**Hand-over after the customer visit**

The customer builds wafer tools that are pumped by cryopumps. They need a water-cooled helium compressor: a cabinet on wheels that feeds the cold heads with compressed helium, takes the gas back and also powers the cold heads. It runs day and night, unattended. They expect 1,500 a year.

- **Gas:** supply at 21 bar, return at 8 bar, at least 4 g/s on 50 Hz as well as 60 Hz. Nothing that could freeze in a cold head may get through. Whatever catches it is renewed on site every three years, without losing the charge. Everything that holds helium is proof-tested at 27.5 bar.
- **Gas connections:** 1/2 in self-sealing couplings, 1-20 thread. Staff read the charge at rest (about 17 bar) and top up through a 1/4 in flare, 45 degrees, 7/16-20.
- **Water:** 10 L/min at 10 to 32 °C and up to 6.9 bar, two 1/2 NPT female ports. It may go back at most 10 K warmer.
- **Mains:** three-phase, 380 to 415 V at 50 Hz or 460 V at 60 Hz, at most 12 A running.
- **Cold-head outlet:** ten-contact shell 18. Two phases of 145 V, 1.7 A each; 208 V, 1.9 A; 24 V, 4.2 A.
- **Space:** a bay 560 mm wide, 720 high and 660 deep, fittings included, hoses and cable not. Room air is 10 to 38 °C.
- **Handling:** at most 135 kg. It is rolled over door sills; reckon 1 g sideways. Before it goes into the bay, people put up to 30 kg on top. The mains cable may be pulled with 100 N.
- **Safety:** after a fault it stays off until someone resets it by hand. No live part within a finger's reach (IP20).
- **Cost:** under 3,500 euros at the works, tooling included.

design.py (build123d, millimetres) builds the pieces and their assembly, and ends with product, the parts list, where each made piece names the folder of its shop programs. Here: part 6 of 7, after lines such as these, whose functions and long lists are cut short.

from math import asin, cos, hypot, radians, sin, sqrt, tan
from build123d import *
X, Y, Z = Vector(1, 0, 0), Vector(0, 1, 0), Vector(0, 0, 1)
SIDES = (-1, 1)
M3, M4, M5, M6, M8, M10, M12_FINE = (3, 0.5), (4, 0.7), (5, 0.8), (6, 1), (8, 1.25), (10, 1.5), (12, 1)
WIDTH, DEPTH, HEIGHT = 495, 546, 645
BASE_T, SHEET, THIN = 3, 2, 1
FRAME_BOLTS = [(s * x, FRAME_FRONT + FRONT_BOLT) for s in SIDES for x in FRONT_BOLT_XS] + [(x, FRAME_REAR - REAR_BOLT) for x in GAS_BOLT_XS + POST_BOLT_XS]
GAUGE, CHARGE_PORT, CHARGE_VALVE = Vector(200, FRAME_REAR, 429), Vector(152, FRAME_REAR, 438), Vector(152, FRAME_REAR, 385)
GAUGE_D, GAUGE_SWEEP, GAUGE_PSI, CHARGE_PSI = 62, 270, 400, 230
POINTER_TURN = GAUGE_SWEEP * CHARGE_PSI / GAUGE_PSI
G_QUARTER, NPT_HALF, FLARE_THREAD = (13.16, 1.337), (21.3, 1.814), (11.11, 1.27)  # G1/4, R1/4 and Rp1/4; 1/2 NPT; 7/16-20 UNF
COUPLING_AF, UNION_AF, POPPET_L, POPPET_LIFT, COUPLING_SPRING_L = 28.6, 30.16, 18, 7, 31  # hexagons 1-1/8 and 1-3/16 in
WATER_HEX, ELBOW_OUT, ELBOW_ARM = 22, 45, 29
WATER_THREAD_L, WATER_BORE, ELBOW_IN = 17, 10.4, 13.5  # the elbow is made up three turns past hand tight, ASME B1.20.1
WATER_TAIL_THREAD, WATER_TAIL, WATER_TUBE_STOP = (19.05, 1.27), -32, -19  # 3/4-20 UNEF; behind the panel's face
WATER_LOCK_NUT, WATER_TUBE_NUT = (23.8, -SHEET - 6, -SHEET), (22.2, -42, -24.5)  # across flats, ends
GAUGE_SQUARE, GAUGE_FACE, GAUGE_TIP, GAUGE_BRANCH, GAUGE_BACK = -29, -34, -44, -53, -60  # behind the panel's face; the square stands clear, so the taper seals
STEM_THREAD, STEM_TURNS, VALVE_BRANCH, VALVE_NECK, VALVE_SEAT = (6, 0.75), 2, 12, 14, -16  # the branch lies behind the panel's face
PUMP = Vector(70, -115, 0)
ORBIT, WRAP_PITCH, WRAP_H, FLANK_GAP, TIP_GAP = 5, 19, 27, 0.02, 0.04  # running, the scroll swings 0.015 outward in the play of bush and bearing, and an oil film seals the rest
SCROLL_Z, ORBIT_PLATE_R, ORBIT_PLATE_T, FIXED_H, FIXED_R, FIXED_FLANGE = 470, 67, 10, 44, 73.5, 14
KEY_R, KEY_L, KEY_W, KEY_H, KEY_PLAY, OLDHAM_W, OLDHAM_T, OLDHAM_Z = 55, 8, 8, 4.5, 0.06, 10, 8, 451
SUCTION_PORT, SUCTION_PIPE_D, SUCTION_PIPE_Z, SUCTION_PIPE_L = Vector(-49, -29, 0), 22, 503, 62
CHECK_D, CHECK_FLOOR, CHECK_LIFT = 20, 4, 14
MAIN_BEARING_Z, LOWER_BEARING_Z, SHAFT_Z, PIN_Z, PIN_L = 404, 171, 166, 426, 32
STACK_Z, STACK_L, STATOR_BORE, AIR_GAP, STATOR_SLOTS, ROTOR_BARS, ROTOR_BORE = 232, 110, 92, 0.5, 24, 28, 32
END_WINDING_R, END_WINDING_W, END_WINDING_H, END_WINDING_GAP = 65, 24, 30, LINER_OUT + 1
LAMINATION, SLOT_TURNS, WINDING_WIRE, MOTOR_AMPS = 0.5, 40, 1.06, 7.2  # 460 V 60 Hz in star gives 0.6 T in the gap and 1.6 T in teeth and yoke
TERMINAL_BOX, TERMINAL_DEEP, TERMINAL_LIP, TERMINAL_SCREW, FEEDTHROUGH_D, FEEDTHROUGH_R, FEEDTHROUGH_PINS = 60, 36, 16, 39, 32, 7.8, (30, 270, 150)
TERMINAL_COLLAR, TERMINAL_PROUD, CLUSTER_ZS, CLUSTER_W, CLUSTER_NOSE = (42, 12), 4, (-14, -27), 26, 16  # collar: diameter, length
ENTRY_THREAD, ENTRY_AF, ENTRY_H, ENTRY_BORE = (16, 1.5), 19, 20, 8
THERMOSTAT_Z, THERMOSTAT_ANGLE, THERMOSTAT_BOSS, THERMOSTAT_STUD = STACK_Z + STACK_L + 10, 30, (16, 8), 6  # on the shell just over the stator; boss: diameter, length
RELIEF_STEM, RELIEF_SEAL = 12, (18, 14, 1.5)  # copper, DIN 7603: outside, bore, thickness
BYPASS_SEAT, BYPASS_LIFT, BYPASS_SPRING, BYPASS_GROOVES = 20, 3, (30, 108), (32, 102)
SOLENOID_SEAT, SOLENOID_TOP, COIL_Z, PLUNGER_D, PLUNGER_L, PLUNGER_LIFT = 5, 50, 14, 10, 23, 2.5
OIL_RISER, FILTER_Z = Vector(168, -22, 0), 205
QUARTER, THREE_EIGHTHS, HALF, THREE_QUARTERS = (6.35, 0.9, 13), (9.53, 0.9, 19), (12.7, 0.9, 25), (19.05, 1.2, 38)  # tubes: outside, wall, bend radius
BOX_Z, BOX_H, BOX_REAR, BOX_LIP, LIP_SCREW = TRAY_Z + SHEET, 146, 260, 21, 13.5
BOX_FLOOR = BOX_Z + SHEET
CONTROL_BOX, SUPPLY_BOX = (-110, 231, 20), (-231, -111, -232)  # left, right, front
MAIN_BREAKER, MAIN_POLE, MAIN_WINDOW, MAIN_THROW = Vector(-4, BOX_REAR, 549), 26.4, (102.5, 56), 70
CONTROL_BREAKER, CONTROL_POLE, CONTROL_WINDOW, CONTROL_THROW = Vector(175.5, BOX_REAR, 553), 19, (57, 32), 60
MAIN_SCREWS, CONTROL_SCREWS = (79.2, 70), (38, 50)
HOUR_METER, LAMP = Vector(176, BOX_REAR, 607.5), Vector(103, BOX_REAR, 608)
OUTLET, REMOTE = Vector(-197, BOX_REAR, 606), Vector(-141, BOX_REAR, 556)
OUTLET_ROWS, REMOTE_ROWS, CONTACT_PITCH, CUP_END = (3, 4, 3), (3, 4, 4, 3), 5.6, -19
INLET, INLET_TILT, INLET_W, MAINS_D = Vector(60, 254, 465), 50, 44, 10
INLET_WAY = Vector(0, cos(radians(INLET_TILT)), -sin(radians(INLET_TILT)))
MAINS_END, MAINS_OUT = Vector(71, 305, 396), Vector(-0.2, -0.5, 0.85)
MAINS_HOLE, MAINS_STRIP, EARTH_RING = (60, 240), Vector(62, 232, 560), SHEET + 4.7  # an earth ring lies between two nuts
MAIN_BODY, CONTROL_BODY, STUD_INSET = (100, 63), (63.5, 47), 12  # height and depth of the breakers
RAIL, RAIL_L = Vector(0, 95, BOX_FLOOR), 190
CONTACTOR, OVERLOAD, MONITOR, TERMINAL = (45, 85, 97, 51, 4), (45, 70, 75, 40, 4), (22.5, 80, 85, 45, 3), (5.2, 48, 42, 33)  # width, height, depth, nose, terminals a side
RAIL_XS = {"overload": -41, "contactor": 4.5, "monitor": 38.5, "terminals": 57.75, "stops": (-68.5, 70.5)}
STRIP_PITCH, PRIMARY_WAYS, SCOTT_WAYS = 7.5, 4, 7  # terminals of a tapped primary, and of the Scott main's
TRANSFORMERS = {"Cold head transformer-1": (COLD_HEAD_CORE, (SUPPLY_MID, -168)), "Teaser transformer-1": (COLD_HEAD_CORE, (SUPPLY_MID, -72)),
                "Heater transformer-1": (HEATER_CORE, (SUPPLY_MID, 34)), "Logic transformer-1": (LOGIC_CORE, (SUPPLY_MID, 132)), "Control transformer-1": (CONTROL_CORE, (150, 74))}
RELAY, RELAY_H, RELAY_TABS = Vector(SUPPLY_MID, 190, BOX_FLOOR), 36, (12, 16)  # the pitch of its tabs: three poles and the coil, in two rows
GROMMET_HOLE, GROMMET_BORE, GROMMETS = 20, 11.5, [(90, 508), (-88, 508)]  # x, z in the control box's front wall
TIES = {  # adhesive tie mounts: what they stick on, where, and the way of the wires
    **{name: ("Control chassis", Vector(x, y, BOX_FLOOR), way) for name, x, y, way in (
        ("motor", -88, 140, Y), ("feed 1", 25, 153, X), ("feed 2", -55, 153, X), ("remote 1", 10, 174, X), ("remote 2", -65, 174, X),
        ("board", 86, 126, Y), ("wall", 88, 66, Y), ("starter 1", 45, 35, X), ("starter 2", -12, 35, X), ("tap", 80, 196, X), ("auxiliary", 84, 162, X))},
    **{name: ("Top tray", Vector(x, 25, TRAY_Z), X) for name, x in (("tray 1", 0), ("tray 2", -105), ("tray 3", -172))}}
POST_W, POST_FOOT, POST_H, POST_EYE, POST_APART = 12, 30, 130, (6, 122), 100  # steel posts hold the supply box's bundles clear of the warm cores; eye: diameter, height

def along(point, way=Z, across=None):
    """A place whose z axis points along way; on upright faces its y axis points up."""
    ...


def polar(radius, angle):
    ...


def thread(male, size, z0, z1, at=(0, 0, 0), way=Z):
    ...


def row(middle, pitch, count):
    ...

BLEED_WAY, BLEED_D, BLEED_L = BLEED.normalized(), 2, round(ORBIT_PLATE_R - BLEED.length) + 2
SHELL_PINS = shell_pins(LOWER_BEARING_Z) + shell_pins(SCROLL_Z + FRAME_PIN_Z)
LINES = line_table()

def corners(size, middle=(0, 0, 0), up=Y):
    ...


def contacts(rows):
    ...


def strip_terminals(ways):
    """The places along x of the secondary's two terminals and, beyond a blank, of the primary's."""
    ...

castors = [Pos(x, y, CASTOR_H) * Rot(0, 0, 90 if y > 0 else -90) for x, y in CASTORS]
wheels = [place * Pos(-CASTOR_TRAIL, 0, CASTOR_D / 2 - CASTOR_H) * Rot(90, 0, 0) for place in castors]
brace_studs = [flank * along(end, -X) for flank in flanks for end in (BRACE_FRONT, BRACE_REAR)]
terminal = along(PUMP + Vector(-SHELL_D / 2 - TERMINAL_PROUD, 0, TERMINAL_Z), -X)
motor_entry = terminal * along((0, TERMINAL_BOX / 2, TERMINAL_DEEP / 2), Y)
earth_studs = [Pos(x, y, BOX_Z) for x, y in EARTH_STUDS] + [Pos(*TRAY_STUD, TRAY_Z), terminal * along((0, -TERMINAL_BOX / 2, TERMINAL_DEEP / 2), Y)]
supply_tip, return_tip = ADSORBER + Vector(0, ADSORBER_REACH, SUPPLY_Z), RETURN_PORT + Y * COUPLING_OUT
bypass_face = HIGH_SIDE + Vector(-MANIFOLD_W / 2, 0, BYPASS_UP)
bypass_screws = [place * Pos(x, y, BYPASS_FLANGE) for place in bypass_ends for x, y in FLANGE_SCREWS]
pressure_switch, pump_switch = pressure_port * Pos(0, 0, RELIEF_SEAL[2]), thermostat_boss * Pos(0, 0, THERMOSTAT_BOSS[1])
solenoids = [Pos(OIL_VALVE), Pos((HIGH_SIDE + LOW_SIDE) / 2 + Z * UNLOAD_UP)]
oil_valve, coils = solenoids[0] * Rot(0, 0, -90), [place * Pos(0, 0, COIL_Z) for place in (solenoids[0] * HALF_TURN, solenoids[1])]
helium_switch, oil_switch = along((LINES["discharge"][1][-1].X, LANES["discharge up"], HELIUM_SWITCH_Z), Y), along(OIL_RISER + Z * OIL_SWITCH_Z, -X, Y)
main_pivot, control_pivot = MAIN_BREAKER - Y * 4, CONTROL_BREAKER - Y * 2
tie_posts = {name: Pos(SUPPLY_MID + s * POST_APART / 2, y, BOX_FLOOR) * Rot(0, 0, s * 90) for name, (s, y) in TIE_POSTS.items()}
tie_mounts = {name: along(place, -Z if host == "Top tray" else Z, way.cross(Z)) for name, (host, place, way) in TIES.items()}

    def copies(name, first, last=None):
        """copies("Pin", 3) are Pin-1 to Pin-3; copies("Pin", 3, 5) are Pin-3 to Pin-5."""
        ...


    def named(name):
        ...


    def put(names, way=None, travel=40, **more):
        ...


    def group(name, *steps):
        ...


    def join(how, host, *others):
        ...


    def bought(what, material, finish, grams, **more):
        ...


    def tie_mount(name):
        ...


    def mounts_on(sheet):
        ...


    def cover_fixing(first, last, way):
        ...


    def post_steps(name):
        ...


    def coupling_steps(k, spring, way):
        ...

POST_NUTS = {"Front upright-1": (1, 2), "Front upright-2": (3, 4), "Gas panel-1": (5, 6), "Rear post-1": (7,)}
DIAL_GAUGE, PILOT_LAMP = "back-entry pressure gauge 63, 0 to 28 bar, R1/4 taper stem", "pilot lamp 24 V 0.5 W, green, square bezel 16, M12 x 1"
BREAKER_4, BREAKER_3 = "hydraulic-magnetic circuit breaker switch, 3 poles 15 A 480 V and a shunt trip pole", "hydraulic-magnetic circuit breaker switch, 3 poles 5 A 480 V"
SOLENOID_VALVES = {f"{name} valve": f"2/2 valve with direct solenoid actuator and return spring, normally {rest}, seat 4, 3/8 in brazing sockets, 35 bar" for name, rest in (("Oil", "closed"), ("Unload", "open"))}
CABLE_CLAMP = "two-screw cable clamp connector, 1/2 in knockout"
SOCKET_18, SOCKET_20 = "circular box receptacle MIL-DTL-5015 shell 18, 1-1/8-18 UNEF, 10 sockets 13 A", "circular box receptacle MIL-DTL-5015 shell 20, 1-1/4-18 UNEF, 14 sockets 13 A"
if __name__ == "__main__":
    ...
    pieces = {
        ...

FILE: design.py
        "Pump thermal switch": bought("bimetal thermostat with M4 stud, 110 C, opens when hot, 10 A", "brass", "black plastic", 12, threads=[thread(True, M4, 0, -THERMOSTAT_STUD)]),
        "Pressure switch": bought("pressure switch with welded diaphragm, opens under 2.5 bar, bears 45 bar, G1/4, 2 A", "stainless steel 304", "stainless", 60, threads=[thread(True, G_QUARTER, 0, -RELIEF_STEM)]),
        "Gauge case": bought(DIAL_GAUGE, "brass and steel", "black paint", 109, threads=[thread(True, G_QUARTER, GAUGE_SQUARE, GAUGE_TIP)]),
        "Gauge dial": bought(DIAL_GAUGE, "aluminium", "white paint", 4),
        "Gauge pointer": bought(DIAL_GAUGE, "aluminium", "black paint", 0.4),
        "Gauge window": bought(DIAL_GAUGE, "PC", "clear", 8),
        "Valve washer": bought("shim ring 12 x 18 x 1", "stainless steel 304", "stainless", 1),
        "Coupling washer": bought("support ring 24 x 28 x 2", "stainless steel 304", "stainless", 2.5),
        "Panel nut": bought("panel nut M12 x 1", "brass", "brass", 2, threads=[thread(False, M12_FINE, 0, 3)]),
        "Water socket": bought("female bulkhead connector, 1/2 in tube to 1/2 NPT", "stainless steel 316", "stainless", 115,
                               threads=[thread(False, NPT_HALF, WATER_HEX, WATER_HEX - WATER_THREAD_L), thread(True, WATER_TAIL_THREAD, WATER_TAIL, -0.5)]),
        "Water lock nut": bought("bulkhead lock nut 3/4-20", "stainless steel 316", "stainless", 10, threads=[thread(False, WATER_TAIL_THREAD, *WATER_LOCK_NUT[1:])]),
        "Water tube nut": bought("compression nut with twin ferrules for 1/2 in tube", "stainless steel 316", "stainless", 32, threads=[thread(False, WATER_TAIL_THREAD, WATER_TUBE_NUT[2], WATER_TAIL)]),
        "Water elbow": bought("male elbow 1/2 NPT, white nylon, 10 bar", "PA6", "white plastic", 14, threads=[thread(True, NPT_HALF, WATER_HEX - ELBOW_IN, WATER_HEX + 5)]),
        "Main breaker": bought(BREAKER_4, "bakelite", "black plastic", 1000, threads=[thread(False, M4, 0, -8, place) for place in corners(MAIN_SCREWS, Z * -SHEET)]),
        "Main breaker handle": bought(BREAKER_4, "bakelite", "black plastic", 20),
        "Control breaker": bought(BREAKER_3, "bakelite", "black plastic", 300, threads=[thread(False, M3, 0, -8, place) for place in corners(CONTROL_SCREWS, Z * -SHEET)]),
        "Control breaker handle": bought(BREAKER_3, "bakelite", "#9c2f32 plastic", 8),
        "Hour meter": bought("hour meter 24 V AC 1 W, snap-in, 49 x 24", "ABS", "black plastic", 40),
        "Lamp": bought(PILOT_LAMP, "PC", "black plastic", 5, threads=[thread(True, M12_FINE, 0, -12)]),
        "Lamp lens": bought(PILOT_LAMP, "PC", "#14693f plastic", 1),
        "Outlet shell": bought(SOCKET_18, "aluminium", "nickel", 22),
        "Outlet insert": bought(SOCKET_18, "bakelite", "black plastic", 20),
        "Remote shell": bought(SOCKET_20, "aluminium", "nickel", 26),
        "Remote insert": bought(SOCKET_20, "bakelite", "#27418f plastic", 26),
        "Rail": bought("top-hat rail 35 x 7.5 x 190", "steel", "zinc steel", 60),
        "Contactor": bought("contactor 3-pole 25 A, coil 24 V AC", "PA6-GF30 V0", "light grey plastic", 370),
        "Overload relay": bought("thermal overload relay 7 to 10 A on a rail base", "PA6-GF30 V0", "dark grey plastic", 180),
        "Phase monitor": bought("phase sequence relay 380 to 480 V, for a rail, two make contacts: one closes on the right order, one after 2 s of a wrong one", "PC V0", "light grey plastic", 110),
        "Rail terminal": bought("rail terminal 2.5 mm2 24 A", "PA6-GF30 V0", "light grey plastic", 7.3),
        "End stop": bought("rail end clamp 9.5", "PA6", "grey plastic", 12),
        **{f"{name} transformer": bought(unit, "electrical steel and copper", "dark grey paint", grams) for name, unit, grams in (
            ("Cold head", "Scott main transformer, taps 380, 415 and 460 V about a centre tap / 145 V, 300 VA, EI 114, class B, secondary fuse T 2 A", 4100),
            ("Teaser", "Scott teaser transformer, taps 329, 359 and 398 V / 145 V, 300 VA, EI 114, class B, secondary fuse T 2 A", 4100),
            ("Heater", "transformer, taps 380, 415 and 460 V / 208 V, 425 VA, EI 114, class B, secondary fuse T 2 A", 5500),
            ("Logic", "transformer, taps 380, 415 and 460 V / 24 V, 120 VA, EI 84, class B, secondary fuse T 5 A", 2100),
            ("Control", "transformer, taps 380, 415 and 460 V / 24 V, 75 VA, EI 78, class B, secondary fuse T 3.15 A", 1600))},
        "Power relay": bought("power relay 3-pole 10 A 480 V, coil 24 V AC, flange mount", "PBT-GF30 V0", "black plastic", 90),
        "Tie mount": bought("self-adhesive cable tie mount 19 x 19", "PA6", "white plastic", 1),
        "Grommet": bought("rubber grommet for a 20 mm hole, 20 x 11.5, 2 mm panel", "rubber", "black rubber", 2, flexible=True),
        "Cable clamp": bought(CABLE_CLAMP, "zinc", "zinc steel", 24, threads=[thread(True, (21, 1.814), 0, -8), *[thread(False, M4, 1, 4, (s * 15.5, 0, 10.5), -Y) for s in SIDES]]),
        "Clamp strap": bought(CABLE_CLAMP, "steel", "zinc steel", 4),
        "Clamp nut": bought("conduit lock nut 1/2 in", "steel", "zinc steel", 5, threads=[thread(False, (21, 1.814), 0, 4)]),
    }

    joins = [
        *join("glue", "Hood", "Front label"), *join("glue", "Gas panel", *copies("Rating label", 2)),
        *join("press", "Top tray", *copies("Clinch nut", 5), "Earth stud-8"), *join("press", "Rear post", *copies("Clinch nut", 6, 7), *copies("Clinch nut", 12, 13)),
        *join("press", "Gas panel", *copies("Clinch nut", 8, 11)), *join("press", "Base", *copies("Castor stud", 16), *copies("Frame nut", 15, 24), "Adsorber nut"),
        *[[f"Frame nut-{k + end}", name, "press"] for name, ks in POST_NUTS.items() for k in ks for end in (0, len(FRAME_BOLTS))],
        *[[f"Brace stud-{k}", name, "press"] for k, name in enumerate(("Front upright-1", "Rear post-1", "Front upright-2", "Gas panel-1"), 1)],
        *join("press", "Gauge case", "Gauge window"), *join("snap", "Discharge line", "Helium thermal switch"), *join("snap", "Oil riser line", "Oil thermal switch"),
        *join("press", "Control chassis", *copies("Cover standoff", 4), *copies("Board standoff", 4), *copies("Earth stud", 5)),
        *join("press", "Supply chassis", *copies("Socket stud", 8), *copies("Earth stud", 6, 7)),
        *join("press", "Terminal box", "Earth stud-9", *copies("Terminal nut", 2)), *[[tie_mount(name), named(host), "glue"] for name, (host, *_) in TIES.items()],
        *join("press", "Filter stand", "Clinch nut-14"), *join("clamp", "Oil filter", "Filter clip"),
        *join("weld", "Top tray", "Inlet bracket", "Partition", *copies("Hood bridge", 3)), *join("weld", "Supply chassis", *copies("Tie post", 4)),
        *join("weld", "Control breaker cover", "Toggle guard"), *join("weld", "Gas panel", "Gauge yoke", "Adapter keeper"),  # spot welds; tacks
        *join("snap", "Control chassis", "Hour meter"), *join("clamp", "Rail", *copies("End stop", 2)),
        *join("press", "Pump shell", "Stator core", "Bearing spider", "Pump frame"), *join("overmould", "Rotor core", "Rotor cage"),
        *join("glue", "Stator core", *copies("Slot liner", STATOR_SLOTS), *copies("Slot wedge", STATOR_SLOTS)), *join("glue", "Stator winding", *copies("Slot liner", STATOR_SLOTS)),  # varnish bonds them
        *join("press", "Crankshaft", "Rotor core", "Upper weight", "Lower weight", "Oil pickup", "Main bearing inner", "Lower bearing inner"),
        *join("press", "Pump frame", "Main bearing outer", *copies("Scroll dowel", 2)), *join("press", "Bearing spider", "Lower bearing outer"), *join("press", "Orbiting scroll", "Crank bush"),
        *join("press", "Fixed scroll", "Injection pipe"), *join("weld", "Pump top", "Suction pipe", "Injection pipe", "Oil filler", "Lifting lug"), *join("weld", "Pump bottom", "Pump foot", "Sump stub"),
        *join("weld", "Pump shell", "Pump bottom", "Pump top", "Discharge stub", "Terminal collar", "Snubber lug", "Thermostat boss", *copies("Shell pin", 6)), *join("weld", "Snubber lug", "Snubber pin"),
        *join("weld", "Terminal collar", "Feedthrough", "Terminal box"), *join("press", "Feedthrough", "Cluster block"),
        # The vessels: MIG fillet seams, screens tacked
        *join("weld", "Accumulator shell", "Vessel head-1", "Accumulator top"), *join("weld", "Mist separator shell", "Vessel head-2", "Mist separator top"),
        *join("weld", "Bulk separator shell", "Bulk separator bottom", "Bulk separator top", *copies("Bulk screen", 2)), *join("weld", "Mist separator top", "Cartridge spigot"),
        *join("weld", "Adsorber shell", *copies("Vessel head", 3, 4), "Adsorber screen-1", *copies("Coupling adapter", 2, 3)),
        *join("weld", "Vessel head-1", "Vessel foot-1"), *join("weld", "Vessel head-2", "Vessel foot-2"), *join("weld", "Bulk separator bottom", "Vessel foot-3"),
        *join("weld", "Vessel head-3", "Adsorber skirt", "Adsorber foot"), *join("weld", "Adsorber skirt", "Adsorber foot"),
        *join("rests", "Adsorber screen-1", "Glass fibre pad-1"), *join("rests", "Glass fibre pad-1", "Charcoal filter bed"),
        *join("rests", "Charcoal filter bed", "Glass fibre pad-2"), *join("rests", "Glass fibre pad-2", "Adsorber screen-2"),
        *[[f"Coupling gasket-{k}", f"Coupling plug-{k}", "press"] for k in (1, 2, 3)],
        *join("crimp", "Bypass poppet", "Bypass seat seal"),  # the groove's outer lip is rolled over the ring and drawn straight
        *join("solder", "Return line", "Coupling adapter", "Accumulator top"), *join("solder", "Suction line", "Accumulator top", "Suction pipe"),
        *join("solder", "Heat exchanger", "Discharge line", "Cooled gas line", "Sump line", "Cooled oil line", "Water in line", "Water out line"),
        *join("solder", "Discharge stub", "Discharge line"), *join("solder", "Sump stub", "Sump line"), *join("solder", "Bulk separator shell", "Cooled gas line"),
        *join("solder", "Transfer line", "Bulk separator top", "Cartridge spigot"), *join("solder", "Mist separator top", "Clean gas line", "Mist drain line"),
        *join("solder", "High manifold", "Clean gas line", "Adsorber line", "Unload line-1"), *join("solder", "Coupling socket", "Adsorber line"),
        *join("solder", "Low manifold", "Bypass line", "Unload line-2", "Bulk orifice", "Mist orifice"), *join("solder", "Unload valve", *copies("Unload line", 2)),
        *join("solder", "Strainer-1", "Bulk orifice", "Bulk drain line"), *join("solder", "Strainer-2", "Mist orifice", "Mist drain line"),
        *join("solder", "Bulk separator top", "Bulk drain line"), *join("solder", "Accumulator top", "Bypass line", "Gauge line"),
        *join("solder", "Oil filter", "Cooled oil line", "Oil riser line"), *join("solder", "Oil valve", "Oil riser line", "Oil link line"),
        *join("solder", "Injection orifice", "Oil link line", "Injection line"), *join("solder", "Injection pipe", "Injection line"),
        *join("solder", "Gauge block", "Gauge line", "Charge line"), *join("solder", "Charge valve body", "Charge line", "Flare line"), *join("solder", "Flare elbow", "Flare line"),
        *join("crimp", "Water in line", "Water tube nut-1"), *join("crimp", "Water out line", "Water tube nut-2"),  # the ferrules are swaged onto the tubes
    ]

    # Screws, bolts and nuts in the pump, under its mounts and in the frame, the tails in the adapters and the socket's stem are set with thread locker
    order = [
        group("rotor", put("Rotor core"), put("Rotor cage", Z, 130)),  # the cage is cast in the core
        group("stator", put("Stator core"), put(copies("Slot liner", STATOR_SLOTS), Z, 130), put("Stator winding", in_place="wound"), put(copies("Slot wedge", STATOR_SLOTS), Z, 160)),
        group("shaft", put("Crankshaft"), put("Upper weight", -Z, 240), put("@rotor", -Z, 200), put("Lower weight", -Z, 60), put("Weight screw-1", X), put("Weight screw-2", -X),
              put("Main bearing inner", Z, 60)),
        group("pump frame", put("Pump frame"), put("Main bearing outer", -Z), put("Main circlip", -Z)),
        group("orbiter", put("Orbiting scroll"), put("Crank bush", -Z), put("Set screw-3", BLEED_WAY, 20), put("Oil jet", -X, 20)),
        group("suction pipe", put("Suction pipe"), put("Suction seal", -Z)),
        group("sump", put("Pump foot"), put("Pump bottom", Z), put("Sump stub", Y)),
        group("terminal box", put("Terminal box"), put(copies("Terminal nut", 2), X), put("Earth stud-9", -Z), put("Earth nut-9", path=[Z * 16, X * -40])),
        group("pump", put("Pump shell"), put("Discharge stub", X, 50), put("Terminal collar", -X), put("Snubber lug", -Y), put("Snubber pin", Z), put("@terminal box", -X), put("Feedthrough", path=[X * 30, Z * 140]),
              put("Thermostat boss", polar(1, THERMOSTAT_ANGLE)), put("@stator", -Z, 250), put("Cluster block", path=[X * 20, Z * 140]), put("Bearing spider", -Z, 60),
              put("@shaft", Z, 400), put(["Lower bearing outer", "Lower bearing inner"], -Z, 60), put("Bearing circlip", -Z), put("Oil pickup", -Z, 60),
              put("@pump frame", Z, 115), *[put(f"Shell pin-{k}", -way, 20) for k, (_, way) in enumerate(SHELL_PINS, 1)],
              put(copies("Scroll dowel", 2), Z, 50), put("Seal ring energiser", Z, 65), put("Seal ring", Z, 65),
              put("Oldham ring", Z, 65), put("@orbiter", Z, 85), put("Fixed scroll", Z, 45),
              put(copies("Scroll screw", 6), Z, 60), put("Check spring", Z, 50), put("Check valve", Z), put("@suction pipe", Z), put("Injection pipe", Z), put("Pump top", Z, 80), put("@sump", -Z),
              put(["Oil filler", "Lifting lug"], Z), put("Flare cap-2", Z), put("Discharge line", X), put("Sump line", Y)),
        group("exchanger", put("Heat exchanger"), put("Cooled gas line", -Y), put("Cooled oil line", -Y), put("Water in line", Y), put("Water out line", Y)),
        group("accumulator", put("Vessel head-1"), put("Vessel foot-1", -Z), put("Accumulator shell", Z), put("Accumulator top", Z)),
        group("bulk separator", put("Bulk separator shell"), put("Bulk screen-1", Z, 90), put("Mesh pad", Z, 90), put("Bulk screen-2", Z), put("Bulk separator top", Z),
              put("Bulk separator bottom", -Z), put("Vessel foot-3", -Z)),
        group("mist separator", put("Mist separator top"), put("Cartridge spigot", Z, 70), put("Mist separator shell", -Z), put("Mist filter cartridge", -Z, 230), put("Vessel head-2", -Z), put("Vessel foot-2", -Z)),
        *[group(f"poppet {k}", put(f"Plug poppet-{k}"), put(f"Poppet seal-{k}", way)) for k, way in ((1, Y), (2, Y), (3, -Y))],
        group("adsorber", put("Adsorber shell"), put("Adsorber screen-1", -Z), put("Coupling adapter-3", -Y), put("Vessel head-3", -Z), put("Adsorber skirt", -Z), put("Adsorber foot", -Z), put("Glass fibre pad-1", Z, 290),
              put("Charcoal filter bed", Z, 280), put("Glass fibre pad-2", Z, 60), put("Adsorber screen-2", Z, 50), put("Coupling adapter-2", Y), put("Bed spring", Z, 50), put("Vessel head-4", Z),
              *coupling_steps(2, "Coupling spring-2", Y), *coupling_steps(3, "Mated spring", -Y)),
        group("oil line", put("Oil riser line"), put("Oil filter", -Z), put("Filter clip", -Z, 90), put(["Oil valve", "Oil valve plunger"], -Y), put("Oil link line", -Y), put("Injection orifice", -Y), put("Injection line", -Y)),
        group("bypass poppet", put("Bypass poppet"), put("Bypass seat seal", X)),
        group("bypass sleeve", put("Bypass sleeve"), put("Bypass sleeve seal-1", X), put("Bypass sleeve seal-2", -X)),
        group("bypass valve", put("Bypass inlet"), put("@bypass poppet", -X, 60), put("Bypass spring", -X, 60), put("@bypass sleeve", -X, 100), put("Bypass outlet", -X, 60), put("Set screw-1", Z, 20),
              put("Bypass flange seal-1", X), put("Bypass flange seal-2", -X)),
        group("low side", put("Low manifold"), put("Unload line-2", X), put("Bypass line", Z), put(["Bulk orifice", "Mist orifice"], -Y), put(copies("Strainer", 2), -Y),
              put("Bulk drain line", -Y), put("Mist drain line", -Y)),
        group("socket", put("Coupling socket"), put("Union nut", -Y, 70)),
        group("socket stem", put("Socket stem"), put("Socket stem seal", -Y)),
        group("valve bridge", put("High manifold"), put("Unload line-1", -X), put(["Unload valve", "Unload valve plunger"], -X), put("Clean gas line", Z), put("Adsorber line", -Z), put("@socket", Y),
              put("@low side", -X, 60)),  # brazed with a spacer in the bypass valve's place
        group("return line", put("Return line"), put("Coupling adapter-1", Y)),
        group("charge line", put("Gauge block"), put("Gauge line", Z), put("Charge line", -X, 20), put("Charge valve body", Y), put("Flare line", Z), put("Flare elbow", Z)),
        group("gas panel", *post_steps("Gas panel-1"), put(["Gauge yoke", "Adapter keeper"], -Y), put("Brace stud-4", X), put(copies("Clinch nut", 8, 9), -X, 20), put(copies("Clinch nut", 10, 11), -Y),
              put(copies("Water socket", 2), Y), put(copies("Water lock nut", 2), -Y)),
        *[group(f"upright {k}", *post_steps(f"Front upright-{k}"), put(f"Brace stud-{2 * k - 1}", X * s)) for k, s in enumerate(SIDES, 1)],
        group("front", put("Grille"), put(copies("Corner cover", 2), -Y), put("@upright 1", Y), put("@upright 2", Y), put(copies("Corner screw", 8), Y, 60), put("Brace-1", X), put("Brace nut-1", X)),
        group("rear post", *post_steps("Rear post-1"), put("Brace stud-2", -X), put(copies("Clinch nut", 6, 7), X), put(copies("Clinch nut", 12, 13), -Y)),
        group("tray", put("Top tray"), put("Inlet bracket", -Z), put(["Partition", *copies("Hood bridge", 3)], Z), put(copies("Clinch nut", 3), X), put(copies("Clinch nut", 4, 5), -X), put(["Cable clamp", "Clamp strap"], INLET_WAY),
              put("Clamp nut", path=[INLET_WAY * -6, X * 50]), put(copies("Clamp screw", 2), X.cross(INLET_WAY)), put(mounts_on("Top tray"), -Z), put("Earth stud-8", -Z), put("Earth nut-8", Z), put("Grommet-4", Z)),

        put("Base"), put(copies("Castor stud", 16), Z), put([*copies("Frame nut", 15, 24), "Adsorber nut"], -Z),
        *[put([f"Castor {part}-{k}" for part in ("plate", "fork", "wheel")], -Z) for k in range(1, 5)],
        put(copies("Nut M6", 8), path=[Z * -20, X * -50]), put(copies("Nut M6", 9, 16), path=[Z * -20, X * 50]),
        *[put([f"Mount {part}-{k}" for part in ("foot", "rubber", "stud")], Z) for k in range(1, 5)], put(copies("Mount bolt", 4), -Z),
        put("@pump", Z, 60), put(copies("Mount nut", 4), Z, 25),
        put("@exchanger", Y, 330), put("Exchanger bracket", path=[Y * 13, X * -90]),
        put(copies("Nut M6", 17, 18), Y, 20), put(copies("Frame bolt", 15, 16), Z), put(copies("Water tube nut", 2), Y),
        put("Tube clamp-1", -X, 200), put("Tube clamp-2", Z), put(copies("Tube clamp bolt", 2), Z, 50),
        put("@bulk separator", -Y, 200), put("@mist separator", Z, 500), put("@accumulator", Y, 170), put(copies("Vessel bolt", 3), -Z),
        put("Transfer line", Z), put("@oil line", Z, 420), put("@valve bridge", Z, 500), put("Suction line", Z, 520), put("@return line", Z, 200), put("@charge line", Z, 200),
        put("@bypass valve", Y, 250),  # after the last braze
        *[put(f"Bypass screw-{k}", path=[place.z_axis.direction * 13, Z * (place.position.Z - bypass_face.Z), Y * 250]) for k, place in enumerate(bypass_screws, 1)],
        put(copies("Manifold stand", 2), Y, 10), put(["Frame bolt-17", "Frame bolt-19"], path=[Z * 20, X * -200]), put(["Frame bolt-18", "Frame bolt-20"], Z, 450),
        put(copies("Screw M5", 4), Y), *[put(name, path=[Y * -30, X * -40, Z * 200]) for name in ("Relief seal", "Relief valve")],
        *[put(name, path=[Y * -20, X * -60]) for name in ("Pressure switch seal", "Pressure switch")],
        group("filter stand", put("Filter stand"), put("Clinch nut-14", X)), put("@filter stand", X), put(copies("Frame bolt", 21, 22), Z), put("Screw M5-13", -X, 12),
        *[put(name, Y, 60) for name in ("Socket sleeve seal", "Socket spring", "Socket sleeve", "@socket stem")],
        put("@gas panel", Y, 60), put(copies("Frame bolt", 5, 6), -Z), *coupling_steps(1, "Coupling spring-1", Y),
        put(copies("Water elbow", 2), Y), put(copies("Gauge screw", 2), Y, 60), put(["Gauge case", "Gauge dial", "Gauge pointer", "Gauge window"], Y, 60),
        put("Valve washer", Y), put("Panel nut-1", Y), group("stem", put("Charge valve stem"), put("Stem seal", Y)), put("@stem", Y, 60), put("Packing nut", Y),
        put("Charge valve knob", Y), put("Set screw-2", -Z), put("Flare cap", Y), put(copies("Rating label", 2), Y),
        put("@adsorber", Y, 240), put("Adsorber bolt", Z),
        put(copies("Solenoid coil", 2), Z, 40), put(copies("Lid screw", 9, 10), Z, 20), put("Helium thermal switch", Y), put("Oil thermal switch", -X),
        put("Pump thermal switch", polar(1, THERMOSTAT_ANGLE)),
        put("Terminal gland", Z), put("Gland nut", path=[Z * -6, X * -32]), put("@front", -Y, 520), put("@rear post", -X, 50),
        put("Brace-2", turn={"at": brace_studs[2].position, "axis": X, "angle": 30}, path=[X * -11, Y * 40, X * 40]),
        put("Brace nut-2", path=[X * 10, Y * -60, X * -40]), put("Brace nut-3", path=[X * -10, Z * 420]), put("Brace nut-4", path=[X * -10, Y * -60, X * 40]),
        put([*copies("Frame bolt", 4), "Frame bolt-7"], -Z),
        put("@tray", Z, 200), put(copies("Frame bolt", 8, 14), Z),
        put("Valve plate", path=[X * -18, Z * -20, X * 90]), put(copies("Valve plate screw", 2), Z), put(copies("Valve bolt", 2), path=[Z * -12, X * 60]),

        group("control box", put("Control chassis"), put(mounts_on("Control chassis")[1:], Z, 10),
              put(copies("Cover standoff", 4), -Y), put(copies("Board standoff", 4), -Z), put(copies("Earth stud", 5), -Z), put(copies("Earth nut", 5), Z),
              put(copies("Grommet", 2), -Y), put("Grommet-3", -Z), put(["Main breaker", "Main breaker handle"], -Y, 60), put(copies("Screw M4", 25, 28), Y),
              put("Control board", Z), put(copies("Screw M3", 4), Z), put(["Control breaker", "Control breaker handle"], -Y, 60), put(copies("Screw M3", 5, 8), Y),
              put("Hour meter", Y, 50), put(["Lamp", "Lamp lens"], Y), put("Panel nut-2", -Y), put("Rail", Z), put("End stop-2", -X, 180),
              *[put(f"Rail terminal-{k}", -X, 170) for k in (3, 2, 1)], put("Phase monitor", -X, 170), put("Contactor", -X, 140),  # in service they unclip from the rail
              put("Overload relay", -X, 100), put("End stop-1", -X, 50), put(copies("Screw M4", 23, 24), Z), put("Control transformer", Z, 150), put(copies("Screw M4", 17, 20), Z),
              put(tie_mount("motor"), Z, 150)),
        group("supply box", put("Supply chassis"), put(copies("Tie post", 4), Z, 150), put(copies("Socket stud", 8), Y), put(["Outlet shell", "Outlet insert"], -Y), put(["Remote shell", "Remote insert"], -Y), put(copies("Socket nut", 8), -Y),
              put(copies("Earth stud", 6, 7), -Z), put(copies("Earth nut", 6, 7), Z),
              put(["Cold head transformer", "Teaser transformer", "Heater transformer", "Logic transformer", "Power relay"], Z, 150), put(copies("Screw M4", 16) + copies("Screw M4", 21, 22), Z)),
        put("@control box", Z, 160), put("@supply box", Z, 160), put(copies("Screw M5", 5, 12), Z), put(copies("Earth nut", 10, 17), Z), put("Earth nut-18", path=[Z * 10, X * -40]),
        put(["Control lid", "Supply lid"], Z, 160), put(copies("Lid screw", 8), Z),
        put("Terminal lid", path=[X * -3, Z * 200]), put(copies("Terminal bolt", 2), -X, 12),
        group("guarded cover", put("Control breaker cover"), put("Toggle guard", Y)), put("@guarded cover", Y), put("Main breaker cover", Y), *cover_fixing(14, 17, Y),

        put(copies("Side cover", 2), Y, 520), *cover_fixing(6, 7, -X), *cover_fixing(8, 9, X),

        put("Hood", Z, 160), *cover_fixing(1, 3, -X), *cover_fixing(4, 5, X), put("Front label", -Y), put("Rear cover", Y, 60), *cover_fixing(10, 13, Y),
    ]

    def hinge(name, moves, at, axis, on="frame", **more):
        return {"name": name, "type": "hinge", "on": on, "moves": moves, "at": at, "axis": axis, **more}

    def slide(name, moves, at, axis, low, high, on="frame", **more):
        return {"name": name, "type": "slide", "on": on, "moves": moves, "at": at, "axis": axis, "range": [low, high], **more}

    check_seat = PUMP + SUCTION_PORT + Z * SUCTION_PIPE_Z

    def breaker_stud(pole, end):
        """The foot of a stud behind the main breaker; the upper ones take the supply."""
        return MAIN_BREAKER + Vector(row(0, MAIN_POLE, 4)[-pole], -SHEET - MAIN_BODY[1], end * (MAIN_BODY[0] / 2 - STUD_INSET))

    def feedthrough_pins(z):
        return {str(k): (terminal * Pos(polar(FEEDTHROUGH_R, angle) + Z * z)).position for k, angle in zip(PHASES, FEEDTHROUGH_PINS)}

    def control_studs(end):
        """The studs behind the control breaker; the upper ones take the supply."""
        studs = {str(k): CONTROL_BREAKER + Vector(x, -SHEET - CONTROL_BODY[1], end * (CONTROL_BODY[0] / 2 - STUD_INSET)) for k, x in zip(PHASES, row(0, CONTROL_POLE, 3))}
        return {"on": "Control breaker-1", "by": "ring M4", "at": studs["2"], "out": Z - X, "row": -Y, "pins": studs}

    def rail_terminals(name, copy, size, way, first):
        """The three main terminals of a device on the rail, on its front or its back."""
        wide, high, deep, _, count = size
        return {"on": copy, "by": "ferrule", "at": Vector(RAIL_XS[name] + wide * (1 - 3 / count) / 2, RAIL.Y, RAIL.Z + 0.7 * deep - 3) + way * high / 2, "out": way, "row": first, "pitch": wide / count}

    def auxiliary(name, copy, size, way):
        """The two terminals of a coil or a contact, under the main ones."""
        main = rail_terminals(name, copy, size, way, X)
        return {**main, "at": main["at"] - Z * 22}

    def terminal_row(way):
        return rail_terminals("terminals", "Rail terminal-2", (3 * TERMINAL[0], *TERMINAL[1:], 3), way, X)

    def winding(copy, side):
        """The wired terminals of a transformer's primary (1) or secondary (-1)."""
        (core, _), (x, y) = TRANSFORMERS[copy]
        secondary, primary = strip_terminals(SCOTT_WAYS if copy == "Cold head transformer-1" else PRIMARY_WAYS)
        wired = list(enumerate(primary, 1))[::PRIMARY_WAYS - 1] if side > 0 else enumerate(secondary, 1)
        pins = {str(k): Vector(x + across, y + 8, BOX_FLOOR + core * 5 / 6 + 7) for k, across in wired}
        return {"on": copy, "by": "ferrule", "at": sum(pins.values(), Vector()) / len(pins), "out": Y, "pins": pins}

    def spades(copy, place, pitch, size=6.3):
        """Two tabs that stand on that place, side by side along its x axis."""
        return {"on": copy, "by": f"spade {size}", "at": place.position, "out": place.z_axis.direction, "row": place.x_axis.direction, "pitch": pitch}

    def solder_cups(copy, place, rows, count):
        cups = {str(k): (along(place, Y) * Pos(x, y, CUP_END)).position for k, (x, y) in enumerate(contacts(rows)[:count], 1)}
        return {"on": copy, "by": "solder", "at": sum(cups.values(), Vector()) / count, "out": -Y, "pins": cups}

    def on_board(*plugs):
        return {plug: {"board": "Control board-1", "ref": plug} for plug in plugs}

    def ties(bundle, *names):
        return {name: {"tie": tie_mount(name), "at": (tie_mounts[name] * Pos(0, 0, 5 + bundle / 2)).position, "along": TIES[name][2]} for name in names}

    def posts(bundle, side):
        return {name: {"tie": f"Tie post-{k}", "at": (place * Pos(0, SHEET + bundle / 2 + 0.2, POST_H - 2.5)).position, "along": -Y} for k, (name, place) in enumerate(tie_posts.items(), 1) if side in name}

    def arch(name):
        """Beyond that post the wires stay clear of the warm core."""
        return (tie_posts[name] * Pos(0, 8, POST_H)).position - Y * 50

    def phase_wires(nets, start, end, size, amps=MOTOR_AMPS):
        return [[f"{nets}{k}", f"{start}.{k}", f"{end}.{k}", size.format(colour), amps] for k, colour in PHASES.items()]

    def primary_wires(start, end, amps):
        return [[f"C{k}", f"{start}.{k}", f"{end}.{pin}", AUXILIARY.format(PHASES[k]), amps] for k, pin in ((1, 1), (2, PRIMARY_WAYS))]

    def load_wires(feed, back, load, amps, net="RUN"):
        return [[net, feed, f"{load}.1", RED, amps], ["COM", back, f"{load}.2", WHITE, amps]]

    def contact_wires(before, feed, after, back, contact):
        return [[before, feed, f"{contact}.1", ORANGE, 0.1], [after, back, f"{contact}.2", ORANGE, 0.1]]

    def earth_ring(k, out):
        return {"on": f"Earth stud-{k}", "by": "ring M5", "at": (earth_studs[k - 1] * Pos(0, 0, EARTH_RING)).position, "out": out, "row": Z}

    # Supply: 3 x 380 to 460 V and earth, 9 A, by the mains cable through its clamp to the main breaker and the earth stud (Mains).
    # Pump motor, 7.2 A: main breaker, contactor (Power), overload relay (Overload link), feedthrough (Motor), winding in star (Motor leads).
    # Auxiliary mains, 2 A: main breaker, control breaker (Power), control transformer and rail terminals (Auxiliary), phase monitor (Monitor).
    # Control, 24 V AC 1.5 A: control transformer, its return earthed, and the board's fuse (Control supply). The start relay draws 25 s after the board's
    #   local switch or remote pins A and B (Remote) and the phase monitor's first contact (Control) have closed. The guard relay is held through the overload
    #   contact, the thermal switches of helium, pump and oil, and the pressure switch (Control). Both together feed the contactor's coil and both solenoid
    #   coils (Control), the power relay's coil (Remote) and the hour meter (Panel). The lamp shows 24 V (Panel).
    # Trip: if the guard relay drops, its back contact fires the main breaker's trip pole (Remote), and the machine stays off until the breaker is lifted by hand.
    #   The monitor's second contact does the same after 2 s of a wrong phase order; it is open when dead and on a good supply.
    # Cryopump supply: rail terminals, heater and logic transformers, and behind the power relay the Scott pair for the cold head (Auxiliary): the teaser,
    #   with 86.6 % of the turns, lies between the main one's centre tap and the third phase. Two phases of 130 to 160 V 1.7 A, 208 V 1.9 A and 24 V 4.2 A
    #   go to the outlet (Outlet). Each of these secondaries is a separated circuit with its own fuse.
    # Taps: primary terminal 1 is the start, and 2, 3 and 4 are for mains of 380, 400 to 415, and 440 to 460 V; the Scott main has them on 3 and 5, 2 and 6,
    #   and 1 and 7, about its centre tap on 4. All five are drawn wired for 460 V.
    # Earth: from the control box to the supply box (Earth link), the pump (Motor) and the tray (Frame earth); screw seats and bolted faces are left bare, and bond the rest.
    PHASES = {1: "brown", 2: "black", 3: "grey"}
    RED, WHITE, ORANGE = [f"0.5 mm2 {colour} 600 V" for colour in ("red", "white", "orange")]  # they run among the mains wires
    AUXILIARY, EARTH, HOT_WIRE = "0.75 mm2 {} 600 V", "1.5 mm2 green-yellow", "1.5 mm2 {} silicone 600 V"
    MAINS_AMPS, MAINS_WIRE, MAINS_EARTH = MOTOR_AMPS + 2, "2.5 mm2 {} 600 V", "2.5 mm2 green-yellow"
    WIRED = "Screw M5-12"  # both boxes are screwed down
    relay_tabs = [RELAY + Vector(x, y, RELAY_H) for y in row(0, RELAY_TABS[1], 2) for x in row(0, RELAY_TABS[0], 4)]
    grommets = [(x, CONTROL_BOX[2], z) for x, z in GROMMETS]
    windings = dict(zip(("main", "teaser", "heater", "logic", "control"), TRANSFORMERS))
    harnesses = [
        {"name": "Mains", "after": WIRED,
         "ends": {"supply": {"by": "open", "at": MAINS_END, "out": MAINS_OUT}, "strip": {"by": "strip", "at": MAINS_STRIP, "along": Z}, "pe": earth_ring(1, X),
                  **{f"l{k}": {"on": "Main breaker-1", "by": "ring M5", "at": breaker_stud(k, 1), "out": Z, "row": -Y} for k in PHASES}},
         "holds": {"clamp": {"by": "Cable clamp-1", "at": INLET + INLET_WAY * 10.5, "along": -INLET_WAY}},
         "runs": [["supply", 77, "clamp", 115, (*MAINS_HOLE, BOX_Z), "strip"], ["strip", 95, "l1"], ["strip", 115, "l2"], ["strip", 140, "l3"], ["strip", 150, "pe"]],
         "cables": [{"kind": "4x2.5 white mains cable 600 V", "d": MAINS_D, "from": "supply", "to": "strip",
                     "cores": [*[[f"L{k}", str(k), str(k), colour, MAINS_AMPS] for k, colour in PHASES.items()], ["PE", "4", "4", "green-yellow", 0]]}],
         "wires": [*[[f"L{k}", f"strip.{k}", f"l{k}.1", MAINS_WIRE.format(colour), MAINS_AMPS] for k, colour in PHASES.items()], ["PE", "strip.4", "pe.1", MAINS_EARTH]]},
        {"name": "Power", "after": WIRED,
         "ends": {"breaker": {"on": "Main breaker-1", "by": "ring M5", "at": breaker_stud(2, -1), "out": Z, "row": -Y, "pins": {str(k): breaker_stud(k, -1) for k in PHASES}},
                  "contactor": rail_terminals("contactor", "Contactor-1", CONTACTOR, Y, -X), "control": control_studs(1)},
         "holds": ties(7.5, "tap"), "runs": [["breaker", 70, "contactor"], ["breaker", 95, "tap", 145, "control"]],
         "wires": phase_wires("A", "breaker", "contactor", MAINS_WIRE) + phase_wires("A", "breaker", "control", MAINS_WIRE, 2)},
        {"name": "Overload link", "after": WIRED,
         "ends": {"contactor": rail_terminals("contactor", "Contactor-1", CONTACTOR, -Y, -X), "overload": rail_terminals("overload", "Overload relay-1", OVERLOAD, -Y, X)},
         "runs": [["contactor", 70, "overload"]], "wires": phase_wires("B", "contactor", "overload", MAINS_WIRE)},
        {"name": "Motor", "after": WIRED,
         "ends": {"overload": rail_terminals("overload", "Overload relay-1", OVERLOAD, Y, X), "earth": earth_ring(2, -Y), "shell": earth_ring(9, Y),
                  "pins": {"on": "Feedthrough-1", "by": "flag", "at": (terminal * Pos(0, 0, 11)).position, "out": Z, "pins": feedthrough_pins(11)}},
         "holds": {"entry": {"by": "Terminal gland-1", "at": motor_entry.position + Z * (ENTRY_H - 6), "along": -Z}, **ties(8, "motor")},
         "runs": [["overload", 85, "motor"], ["earth", 45, "motor"], {"via": ["motor", 320, grommets[1], motor_entry.position + Vector(-15, 40, 80), "entry"], "cover": "sleeve"},
                  ["entry", 44, "pins"], ["entry", 80, "shell"]],
         "wires": [*phase_wires("T", "overload", "pins", HOT_WIRE), ["PE", "earth.1", "shell.1", HOT_WIRE.format("green-yellow")]]},
        {"name": "Motor leads", "after": "Cluster block-1",
         "ends": {"pins": {"on": "Feedthrough-1", "drawn": "Cluster block-1", "by": "flag", "at": (terminal * Pos(CLUSTER_NOSE, 0, sum(CLUSTER_ZS) / 2)).position, "out": -Y, "row": Z, "pitch": 6},
                  "winding": {"on": "Stator winding-1", "by": "lead", "at": PUMP + polar(END_WINDING_R, 240) + Z * (STACK_Z + STACK_L + END_WINDING_GAP + END_WINDING_H), "out": Z, "row": polar(1, 240), "pitch": 3.5}},
         "runs": [["pins", 80, "winding"]], "wires": phase_wires("T", "pins", "winding", "1.5 mm2 {} PTFE 600 V")},
        {"name": "Earth link", "after": WIRED, "ends": {"control": earth_ring(5, -X), "supply": earth_ring(6, X)}, "runs": [["control", 40, "supply"]], "wires": [["PE", "control.1", "supply.1", EARTH]]},
        {"name": "Frame earth", "after": WIRED, "ends": {"control": earth_ring(3, -Y), "tray": earth_ring(8, Y)}, "runs": [["control", 50, "tray"]], "wires": [["PE", "control.1", "tray.1", MAINS_EARTH]]},
        {"name": "Auxiliary", "after": WIRED,
         "ends": {"breaker": control_studs(-1), "terminals": terminal_row(Y), **{name: winding(copy, 1) for name, copy in windings.items()},
                  "relay": {"on": "Power relay-1", "by": "spade 6.3", "at": (relay_tabs[1] + relay_tabs[5]) / 2, "out": Z, "pins": {str(k): tab for k, tab in enumerate(relay_tabs[:3] + relay_tabs[4:7], 1)}}},
         "holds": {**ties(6.5, "auxiliary", "feed 1", "feed 2"), **posts(7, "primary"), "fork": {"at": RELAY + Vector(28, -16, 92), "along": Y}},
         "runs": [["breaker", 145, "control"], ["breaker", 130, "auxiliary", 60, "terminals"], ["terminals", 55, "feed 1", 85, "feed 2", 145, (-90, 158, 520), (-122, 188, 560), "fork", 65, "relay"],
                  ["fork", 40, "logic"], ["fork", 100, "primary 2", 113, "primary 1", 150, arch("primary 1"), "main"], ["primary 2", 65, "heater"], ["primary 1", 65, "teaser"]],
         "wires": [*phase_wires("C", "breaker", "terminals", AUXILIARY, 2), *primary_wires("breaker", "control", 0.3),
                   *phase_wires("C", "terminals", "relay", AUXILIARY, 2), *primary_wires("relay", "logic", 1.2),
                   *[[net, start, end, AUXILIARY.format(colour), 0.9] for net, start, end, colour in (
                       ("C2", "logic.4", "heater.1", "black"), ("C3", "relay.3", "heater.4", "grey"), ("D1", "relay.4", "main.1", "brown"), ("D2", "relay.5", "main.7", "black"),
                       ("D3", "relay.6", "teaser.4", "grey"), ("CENTRE_TAP", "main.4", "teaser.1", "black"))]]},
        {"name": "Monitor", "after": WIRED, "ends": {"terminals": terminal_row(-Y), "monitor": rail_terminals("monitor", "Phase monitor-1", MONITOR, -Y, X)},
         "runs": [["terminals", 55, "monitor"]], "wires": phase_wires("C", "terminals", "monitor", AUXILIARY, 0.1)},
        {"name": "Outlet", "after": WIRED,
         "ends": {"outlet": solder_cups("Outlet insert-1", OUTLET, OUTLET_ROWS, 8), "earth": earth_ring(7, -X), **{name: winding(copy, -1) for name, copy in list(windings.items())[:4]}},
         "holds": posts(7, "secondary"),
         "runs": [["outlet", 155, "secondary 2", 113, "secondary 1", 145, arch("secondary 1"), "main"], ["secondary 2", 60, "heater"], ["secondary 1", 57, "teaser"], ["outlet", 110, "logic"],
                  ["outlet", 140, (-212, 218, 550), "earth"]],
         "wires": [["PE", "earth.1", "outlet.8", AUXILIARY.format("green-yellow")],
                   *[[net, start, end, AUXILIARY.format(colour), amps] for net, start, end, colour, amps in (
                       ("COLD_1", "main.1", "outlet.1", "violet", 1.7), ("COLD_2", "teaser.1", "outlet.2", "pink", 1.7), ("COLD_0", "main.2", "teaser.2", "blue", 1.7),
                       ("COLD_0", "teaser.2", "outlet.3", "blue", 2.4), ("HEAT_1", "heater.1", "outlet.4", "black", 1.9), ("HEAT_2", "heater.2", "outlet.5", "black", 1.9),
                       ("LOGIC_1", "logic.1", "outlet.6", "red", 4.2), ("LOGIC_2", "logic.2", "outlet.7", "white", 4.2))]]},
        {"name": "Control supply", "after": WIRED, "ends": {"secondary": winding(windings["control"], -1), "earth": earth_ring(4, -X), **on_board("J1")},
         "runs": [["secondary", 90, "J1"], ["secondary", 105, "earth"]],
         "wires": [*load_wires("J1.2", "J1.1", "secondary", 1.5, "AC_IN"), ["COM>PE", "secondary.2", "earth.1", AUXILIARY.format("green-yellow")]]},
        {"name": "Control", "after": WIRED,
         "ends": {**on_board("J2", "J4"), "coil": auxiliary("contactor", "Contactor-1", CONTACTOR, -Y), "overload": auxiliary("overload", "Overload relay-1", OVERLOAD, -Y),
                  "phase": auxiliary("monitor", "Phase monitor-1", MONITOR, -Y),
                  **{name: spades(f"Solenoid coil-{k}", coils[k - 1] * along((0, -18, 26), -Y), 12) for k, name in ((1, "oil valve"), (2, "unload valve"))},
                  **{name.lower(): spades(f"{name} thermal switch-1", place * along(Z * (tube[0] / 2 + 12), Z, Y), 9)
                     for name, place, tube in (("Helium", helium_switch, HALF), ("Oil", oil_switch, THREE_EIGHTHS))},
                  "pump": spades("Pump thermal switch-1", pump_switch * along(Z * 13, Z, Y), 9), "pressure": spades("Pressure switch-1", pressure_switch * along(Z * 30, Z, Y), 9)},
         "holds": {**ties(12, "board", "wall"), **ties(7, "starter 1", "starter 2", "tray 1", "tray 2", "tray 3"), "fork": {"at": Vector(grommets[0]) - Y * 16, "along": -Y},
                   "riser": {"tie": "Oil riser line-1", "at": OIL_RISER + Vector(0, -8, 455), "along": -Z},
                   "drain": {"tie": "Mist drain line-1", "at": LINES["mist drain"][1][0] + Vector(6, -22, 0), "along": -Y}},
         "runs": [["J2", 60, "board"], ["J4", 90, "board", 70, "wall", 70, grommets[0], "fork"], ["wall", 65, "starter 1", 60, "starter 2", 45, "overload"], ["starter 1", 65, "coil"], ["starter 1", 41, "phase"],
                  ["fork", 140, (100, -8, 430), "oil"], ["fork", 145, (170, -12, 535), "oil valve"], ["fork", 115, (140, -22, 490), "riser", 95, "helium"], ["riser", 130, (195, -35, 370), "pump"],
                  {"via": ["fork", 130, (75, -12, 488), (50, 10, 472), "tray 1", 110, "tray 2", 120, (-137, -2, 440), "unload valve"], "cover": "sleeve"},
                  {"via": ["tray 2", 70, "tray 3", 135, (-205, 12, 455), "drain", 110, (-205, -48, 350), "pressure"], "cover": "sleeve"}],
         "wires": [*contact_wires("REMOTE", "J2.1", "PHASE_OK", "J2.2", "phase"), *contact_wires("24VAC", "J2.5", "MOTOR_OK", "J2.6", "overload"), *load_wires("J2.3", "J2.4", "coil", 0.35),
                   *load_wires("J4.1", "J4.2", "oil valve", 0.4), *load_wires("J4.3", "J4.4", "unload valve", 0.4),
                   ["MOTOR_OK", "J4.5", "pump.1", ORANGE, 0.1], *contact_wires("SHELL_OK", "pump.2", "HELIUM_OK", "J4.6", "helium"),
                   *contact_wires("HELIUM_OK", "J4.7", "OIL_OK", "J4.8", "oil"), *contact_wires("OIL_OK", "J4.9", "READY", "J4.10", "pressure")]},
        {"name": "Panel", "after": WIRED,
         "ends": {**on_board("J3"), "meter": spades("Hour meter-1", along(HOUR_METER - Y * 30, -Y), 20), "lamp": spades("Lamp-1", along(LAMP - Y * 24, -Y, Z), 7, 4.8)},
         "runs": [["J3", 125, "meter"], ["J3", 120, "lamp"]], "wires": load_wires("J3.3", "J3.2", "meter", 0.05) + load_wires("J3.1", "J3.2", "lamp", 0.02, "24VAC")},
        {"name": "Remote", "after": WIRED,
         "ends": {**on_board("J5"), "socket": solder_cups("Remote insert-1", REMOTE, REMOTE_ROWS, 2), "monitor": auxiliary("monitor", "Phase monitor-1", MONITOR, Y),
                  "coil": spades("Power relay-1", along((relay_tabs[3] + relay_tabs[7]) / 2, Z, Y), RELAY_TABS[1]),
                  **{name: {"on": "Main breaker-1", "by": "ring M5", "at": breaker_stud(4, end), "out": Z * -end, "row": -Y} for name, end in (("trip in", 1), ("trip out", -1))}},
         "holds": ties(7.5, "remote 1", "remote 2"),
         "runs": [["J5", 120, "remote 1", 80, "remote 2", 135, (-95, 178, 520), "socket"], ["remote 2", 120, (-95, 176, 520), "coil"], ["monitor", 75, "remote 1"],
                  ["remote 1", 115, "trip in"], ["remote 1", 95, (-35, 172, 530), "trip out"]],
         "wires": [["24VAC", "J5.1", "monitor.1", RED, 0.5], ["TRIP", "monitor.2", "trip in.1", ORANGE, 0.5], ["COM", "J5.2", "trip out.1", WHITE, 0.5],
                   ["TRIP", "J5.4", "trip in.1", ORANGE, 0.5], *load_wires("J5.3", "J5.5", "coil", 0.15), *contact_wires("24VAC", "J5.6", "REMOTE", "J5.7", "socket")]},
    ]

    product = {
        "name": "Cryopump helium compressor",
        "yearly": 1500,
        "pieces": pieces,
        "bodies": {
            "frame": ["Base-1"],  # with the bypass sleeve, which is set and locked at the works, and the mated coupling's open poppet and sleeve
            "crank": ["Crankshaft-1", "Oil pickup-1", "Rotor core-1", "Rotor cage-1", "Upper weight-1", "Lower weight-1", *copies("Weight screw", 2), "Main bearing inner-1", "Lower bearing inner-1"],
            "oldham": ["Oldham ring-1"],
            "orbiter": ["Orbiting scroll-1", "Crank bush-1", "Set screw-3", "Oil jet-1"],
            "check valve": ["Check valve-1"],
            "bypass poppet": ["Bypass poppet-1", "Bypass seat seal-1"],
            "oil plunger": ["Oil valve plunger-1"],
            "unload plunger": ["Unload valve plunger-1"],
            "return poppet": ["Plug poppet-1", "Poppet seal-1"],
            "supply poppet": ["Plug poppet-2", "Poppet seal-2"],
            "charge stem": ["Charge valve stem-1", "Stem seal-1", "Charge valve knob-1", "Set screw-2"],
            "flare cap": ["Flare cap-1"],
            "pointer": ["Gauge pointer-1"],
            "main handle": ["Main breaker handle-1"],
            "control handle": ["Control breaker handle-1"],
            **{f"{part} {k}": [f"Castor {part}-{k}"] for k in range(1, 5) for part in ("fork", "wheel")},
        },
        "joins": joins,
        "joints": [
            hinge("crankshaft", "crank", PUMP + Z * MAIN_BEARING_Z, Z),
            slide("oldham ring", "oldham", PUMP + Z * OLDHAM_Z, X, -2 * ORBIT, 0),
            slide("orbit", "orbiter", PUMP + Z * SCROLL_Z, Y, -ORBIT, ORBIT, on="oldham"),
            slide("check valve", "check valve", check_seat, -Z, 0, CHECK_LIFT, holds_by="load"),
            slide("bypass", "bypass poppet", bypass_face - X * BYPASS_SEAT, -X, 0, BYPASS_LIFT, holds_by="load"),
            slide("oil valve", "oil plunger", solenoids[0].position + Z * COIL_Z, Z, 0, PLUNGER_LIFT),
            slide("unload valve", "unload plunger", solenoids[1].position + Z * COIL_Z, -Z, 0, PLUNGER_LIFT),
            slide("return coupling", "return poppet", return_tip, -Y, 0, POPPET_LIFT, holds_by="load"),
            slide("supply coupling", "supply poppet", supply_tip, -Y, 0, POPPET_LIFT, holds_by="load"),  # the load on both is the gas line's mating half
            {"name": "charge valve", "type": "screw", "on": "frame", "moves": "charge stem", "at": CHARGE_VALVE, "axis": Y, "pitch": STEM_THREAD[1], "range": [0, 360 * STEM_TURNS]},
            {"name": "flare cap", "type": "screw", "on": "frame", "moves": "flare cap", "at": CHARGE_PORT, "axis": Y, "pitch": FLARE_THREAD[1], "range": [0, 2160], "comes_out": True},
            hinge("gauge", "pointer", GAUGE, -Y, range=[-POINTER_TURN, GAUGE_SWEEP - POINTER_TURN], holds_by="load"),
            hinge("main breaker", "main handle", main_pivot, X, range=[0, MAIN_THROW], holds_by=["Main breaker-1", "Main breaker handle-1"]),
            hinge("control breaker", "control handle", control_pivot, X, range=[-CONTROL_THROW, 0], holds_by=["Control breaker-1", "Control breaker handle-1"]),
            *[hinge(f"swivel {k}", f"fork {k}", place.position, Z) for k, place in enumerate(castors, 1)],
            *[hinge(f"wheel {k}", f"wheel {k}", place.position, X, on=f"fork {k}") for k, place in enumerate(wheels, 1)],
        ],
        "loops": [{"between": ["orbiter", "crank"], "at": PUMP + Vector(ORBIT, 0, PIN_Z + PIN_L / 2), "axis": Z}],
        "stops": [
            {"joint": "check valve", "at": 0, "between": ["Check valve-1", "Suction pipe-1"]},
            {"joint": "check valve", "at": CHECK_LIFT, "between": ["Check valve-1", "Fixed scroll-1"]},
            {"joint": "bypass", "at": 0, "between": ["Bypass poppet-1", "Bypass inlet-1"]},
            {"joint": "bypass", "at": BYPASS_LIFT, "between": ["Bypass poppet-1", "Bypass sleeve-1"]},
            *[{"joint": name.lower(), "at": at, "between": [f"{name} plunger-1", f"{name}-1"]} for name in SOLENOID_VALVES for at in (0, PLUNGER_LIFT)],
            *[{"joint": f"{name} coupling", "at": at, "between": [f"Plug poppet-{k}", f"Coupling {part}-{k}"]}
              for k, name in ((1, "return"), (2, "supply")) for at, part in ((0, "plug"), (POPPET_LIFT, "adapter"))],
            {"joint": "charge valve", "at": 0, "between": ["Charge valve stem-1", "Charge valve body-1"]},
            {"joint": "charge valve", "at": 360 * STEM_TURNS, "between": ["Charge valve stem-1", "Packing nut-1"]},
        ],
        "springs": [
            {"copy": "Check spring-1", "from": ["frame", PUMP + SUCTION_PORT + Z * (SCROLL_Z + CHECK_FLOOR)], "to": ["check valve", check_seat - Z * 4]},
            {"copy": "Bypass spring-1", "from": ["frame", bypass_face - X * BYPASS_SPRING[1]], "to": ["bypass poppet", bypass_face - X * BYPASS_SPRING[0]]},
            *[{"copy": f"Coupling spring-{k}", "from": ["frame", tip - Y * (POPPET_L + COUPLING_SPRING_L)], "to": [body, tip - Y * POPPET_L]}
              for k, tip, body in ((1, return_tip, "return poppet"), (2, supply_tip, "supply poppet"))],
        ],
        "rolls": {"along": Y, "wheels": [[f"wheel {k}", f"Castor wheel-{k}"] for k in range(1, 5)]},
        # Two-pole cage motor, 4.8 kW at the shaft, 3500 rpm; it turns clockwise seen from above
        "drives": [{"joint": "crankshaft", "by": ["Stator winding-1", "Rotor core-1"], "rated": 13, "peak": 33, "speed": 21000, "brake": False},
                   *[{"joint": name.lower(), "by": [f"{name}-1", f"{name} plunger-1"], "rated": 20, "peak": 30, "speed": 100, "brake": False} for name in SOLENOID_VALVES]],
        "tools": [{"on": "Hood-1", "at": [0, 0, HEIGHT], "payload_kg": 34}],
        "carries": [{"on": ["Hood-1"], "newtons": 335}],
        "fills": [{"in": "Pump bottom-1", "of": "oil", "litres": 2}],  # 0.7 covers the sump stub; cooler, filter and separators hold 0.8
        "harnesses": harnesses,
        "order": order,
        "show": [
            {"move": {"roll": 120}, "seconds": 1},
            {"move": {"return coupling": POPPET_LIFT, "supply coupling": POPPET_LIFT, "charge valve": 360}, "seconds": 0.6},
            {"move": {"charge valve": 0, "main breaker": MAIN_THROW}, "seconds": 0.6},
            {"light": True, "seconds": 0.2},
            {"move": {"oil valve": PLUNGER_LIFT, "unload valve": PLUNGER_LIFT}, "seconds": 0.2},
            {"move": {"crankshaft": -360, "check valve": CHECK_LIFT, "gauge": -78}, "seconds": 1, "steady": True},
            {"move": {"crankshaft": -1440, "bypass": BYPASS_LIFT / 2}, "seconds": 3, "steady": True},
        ],
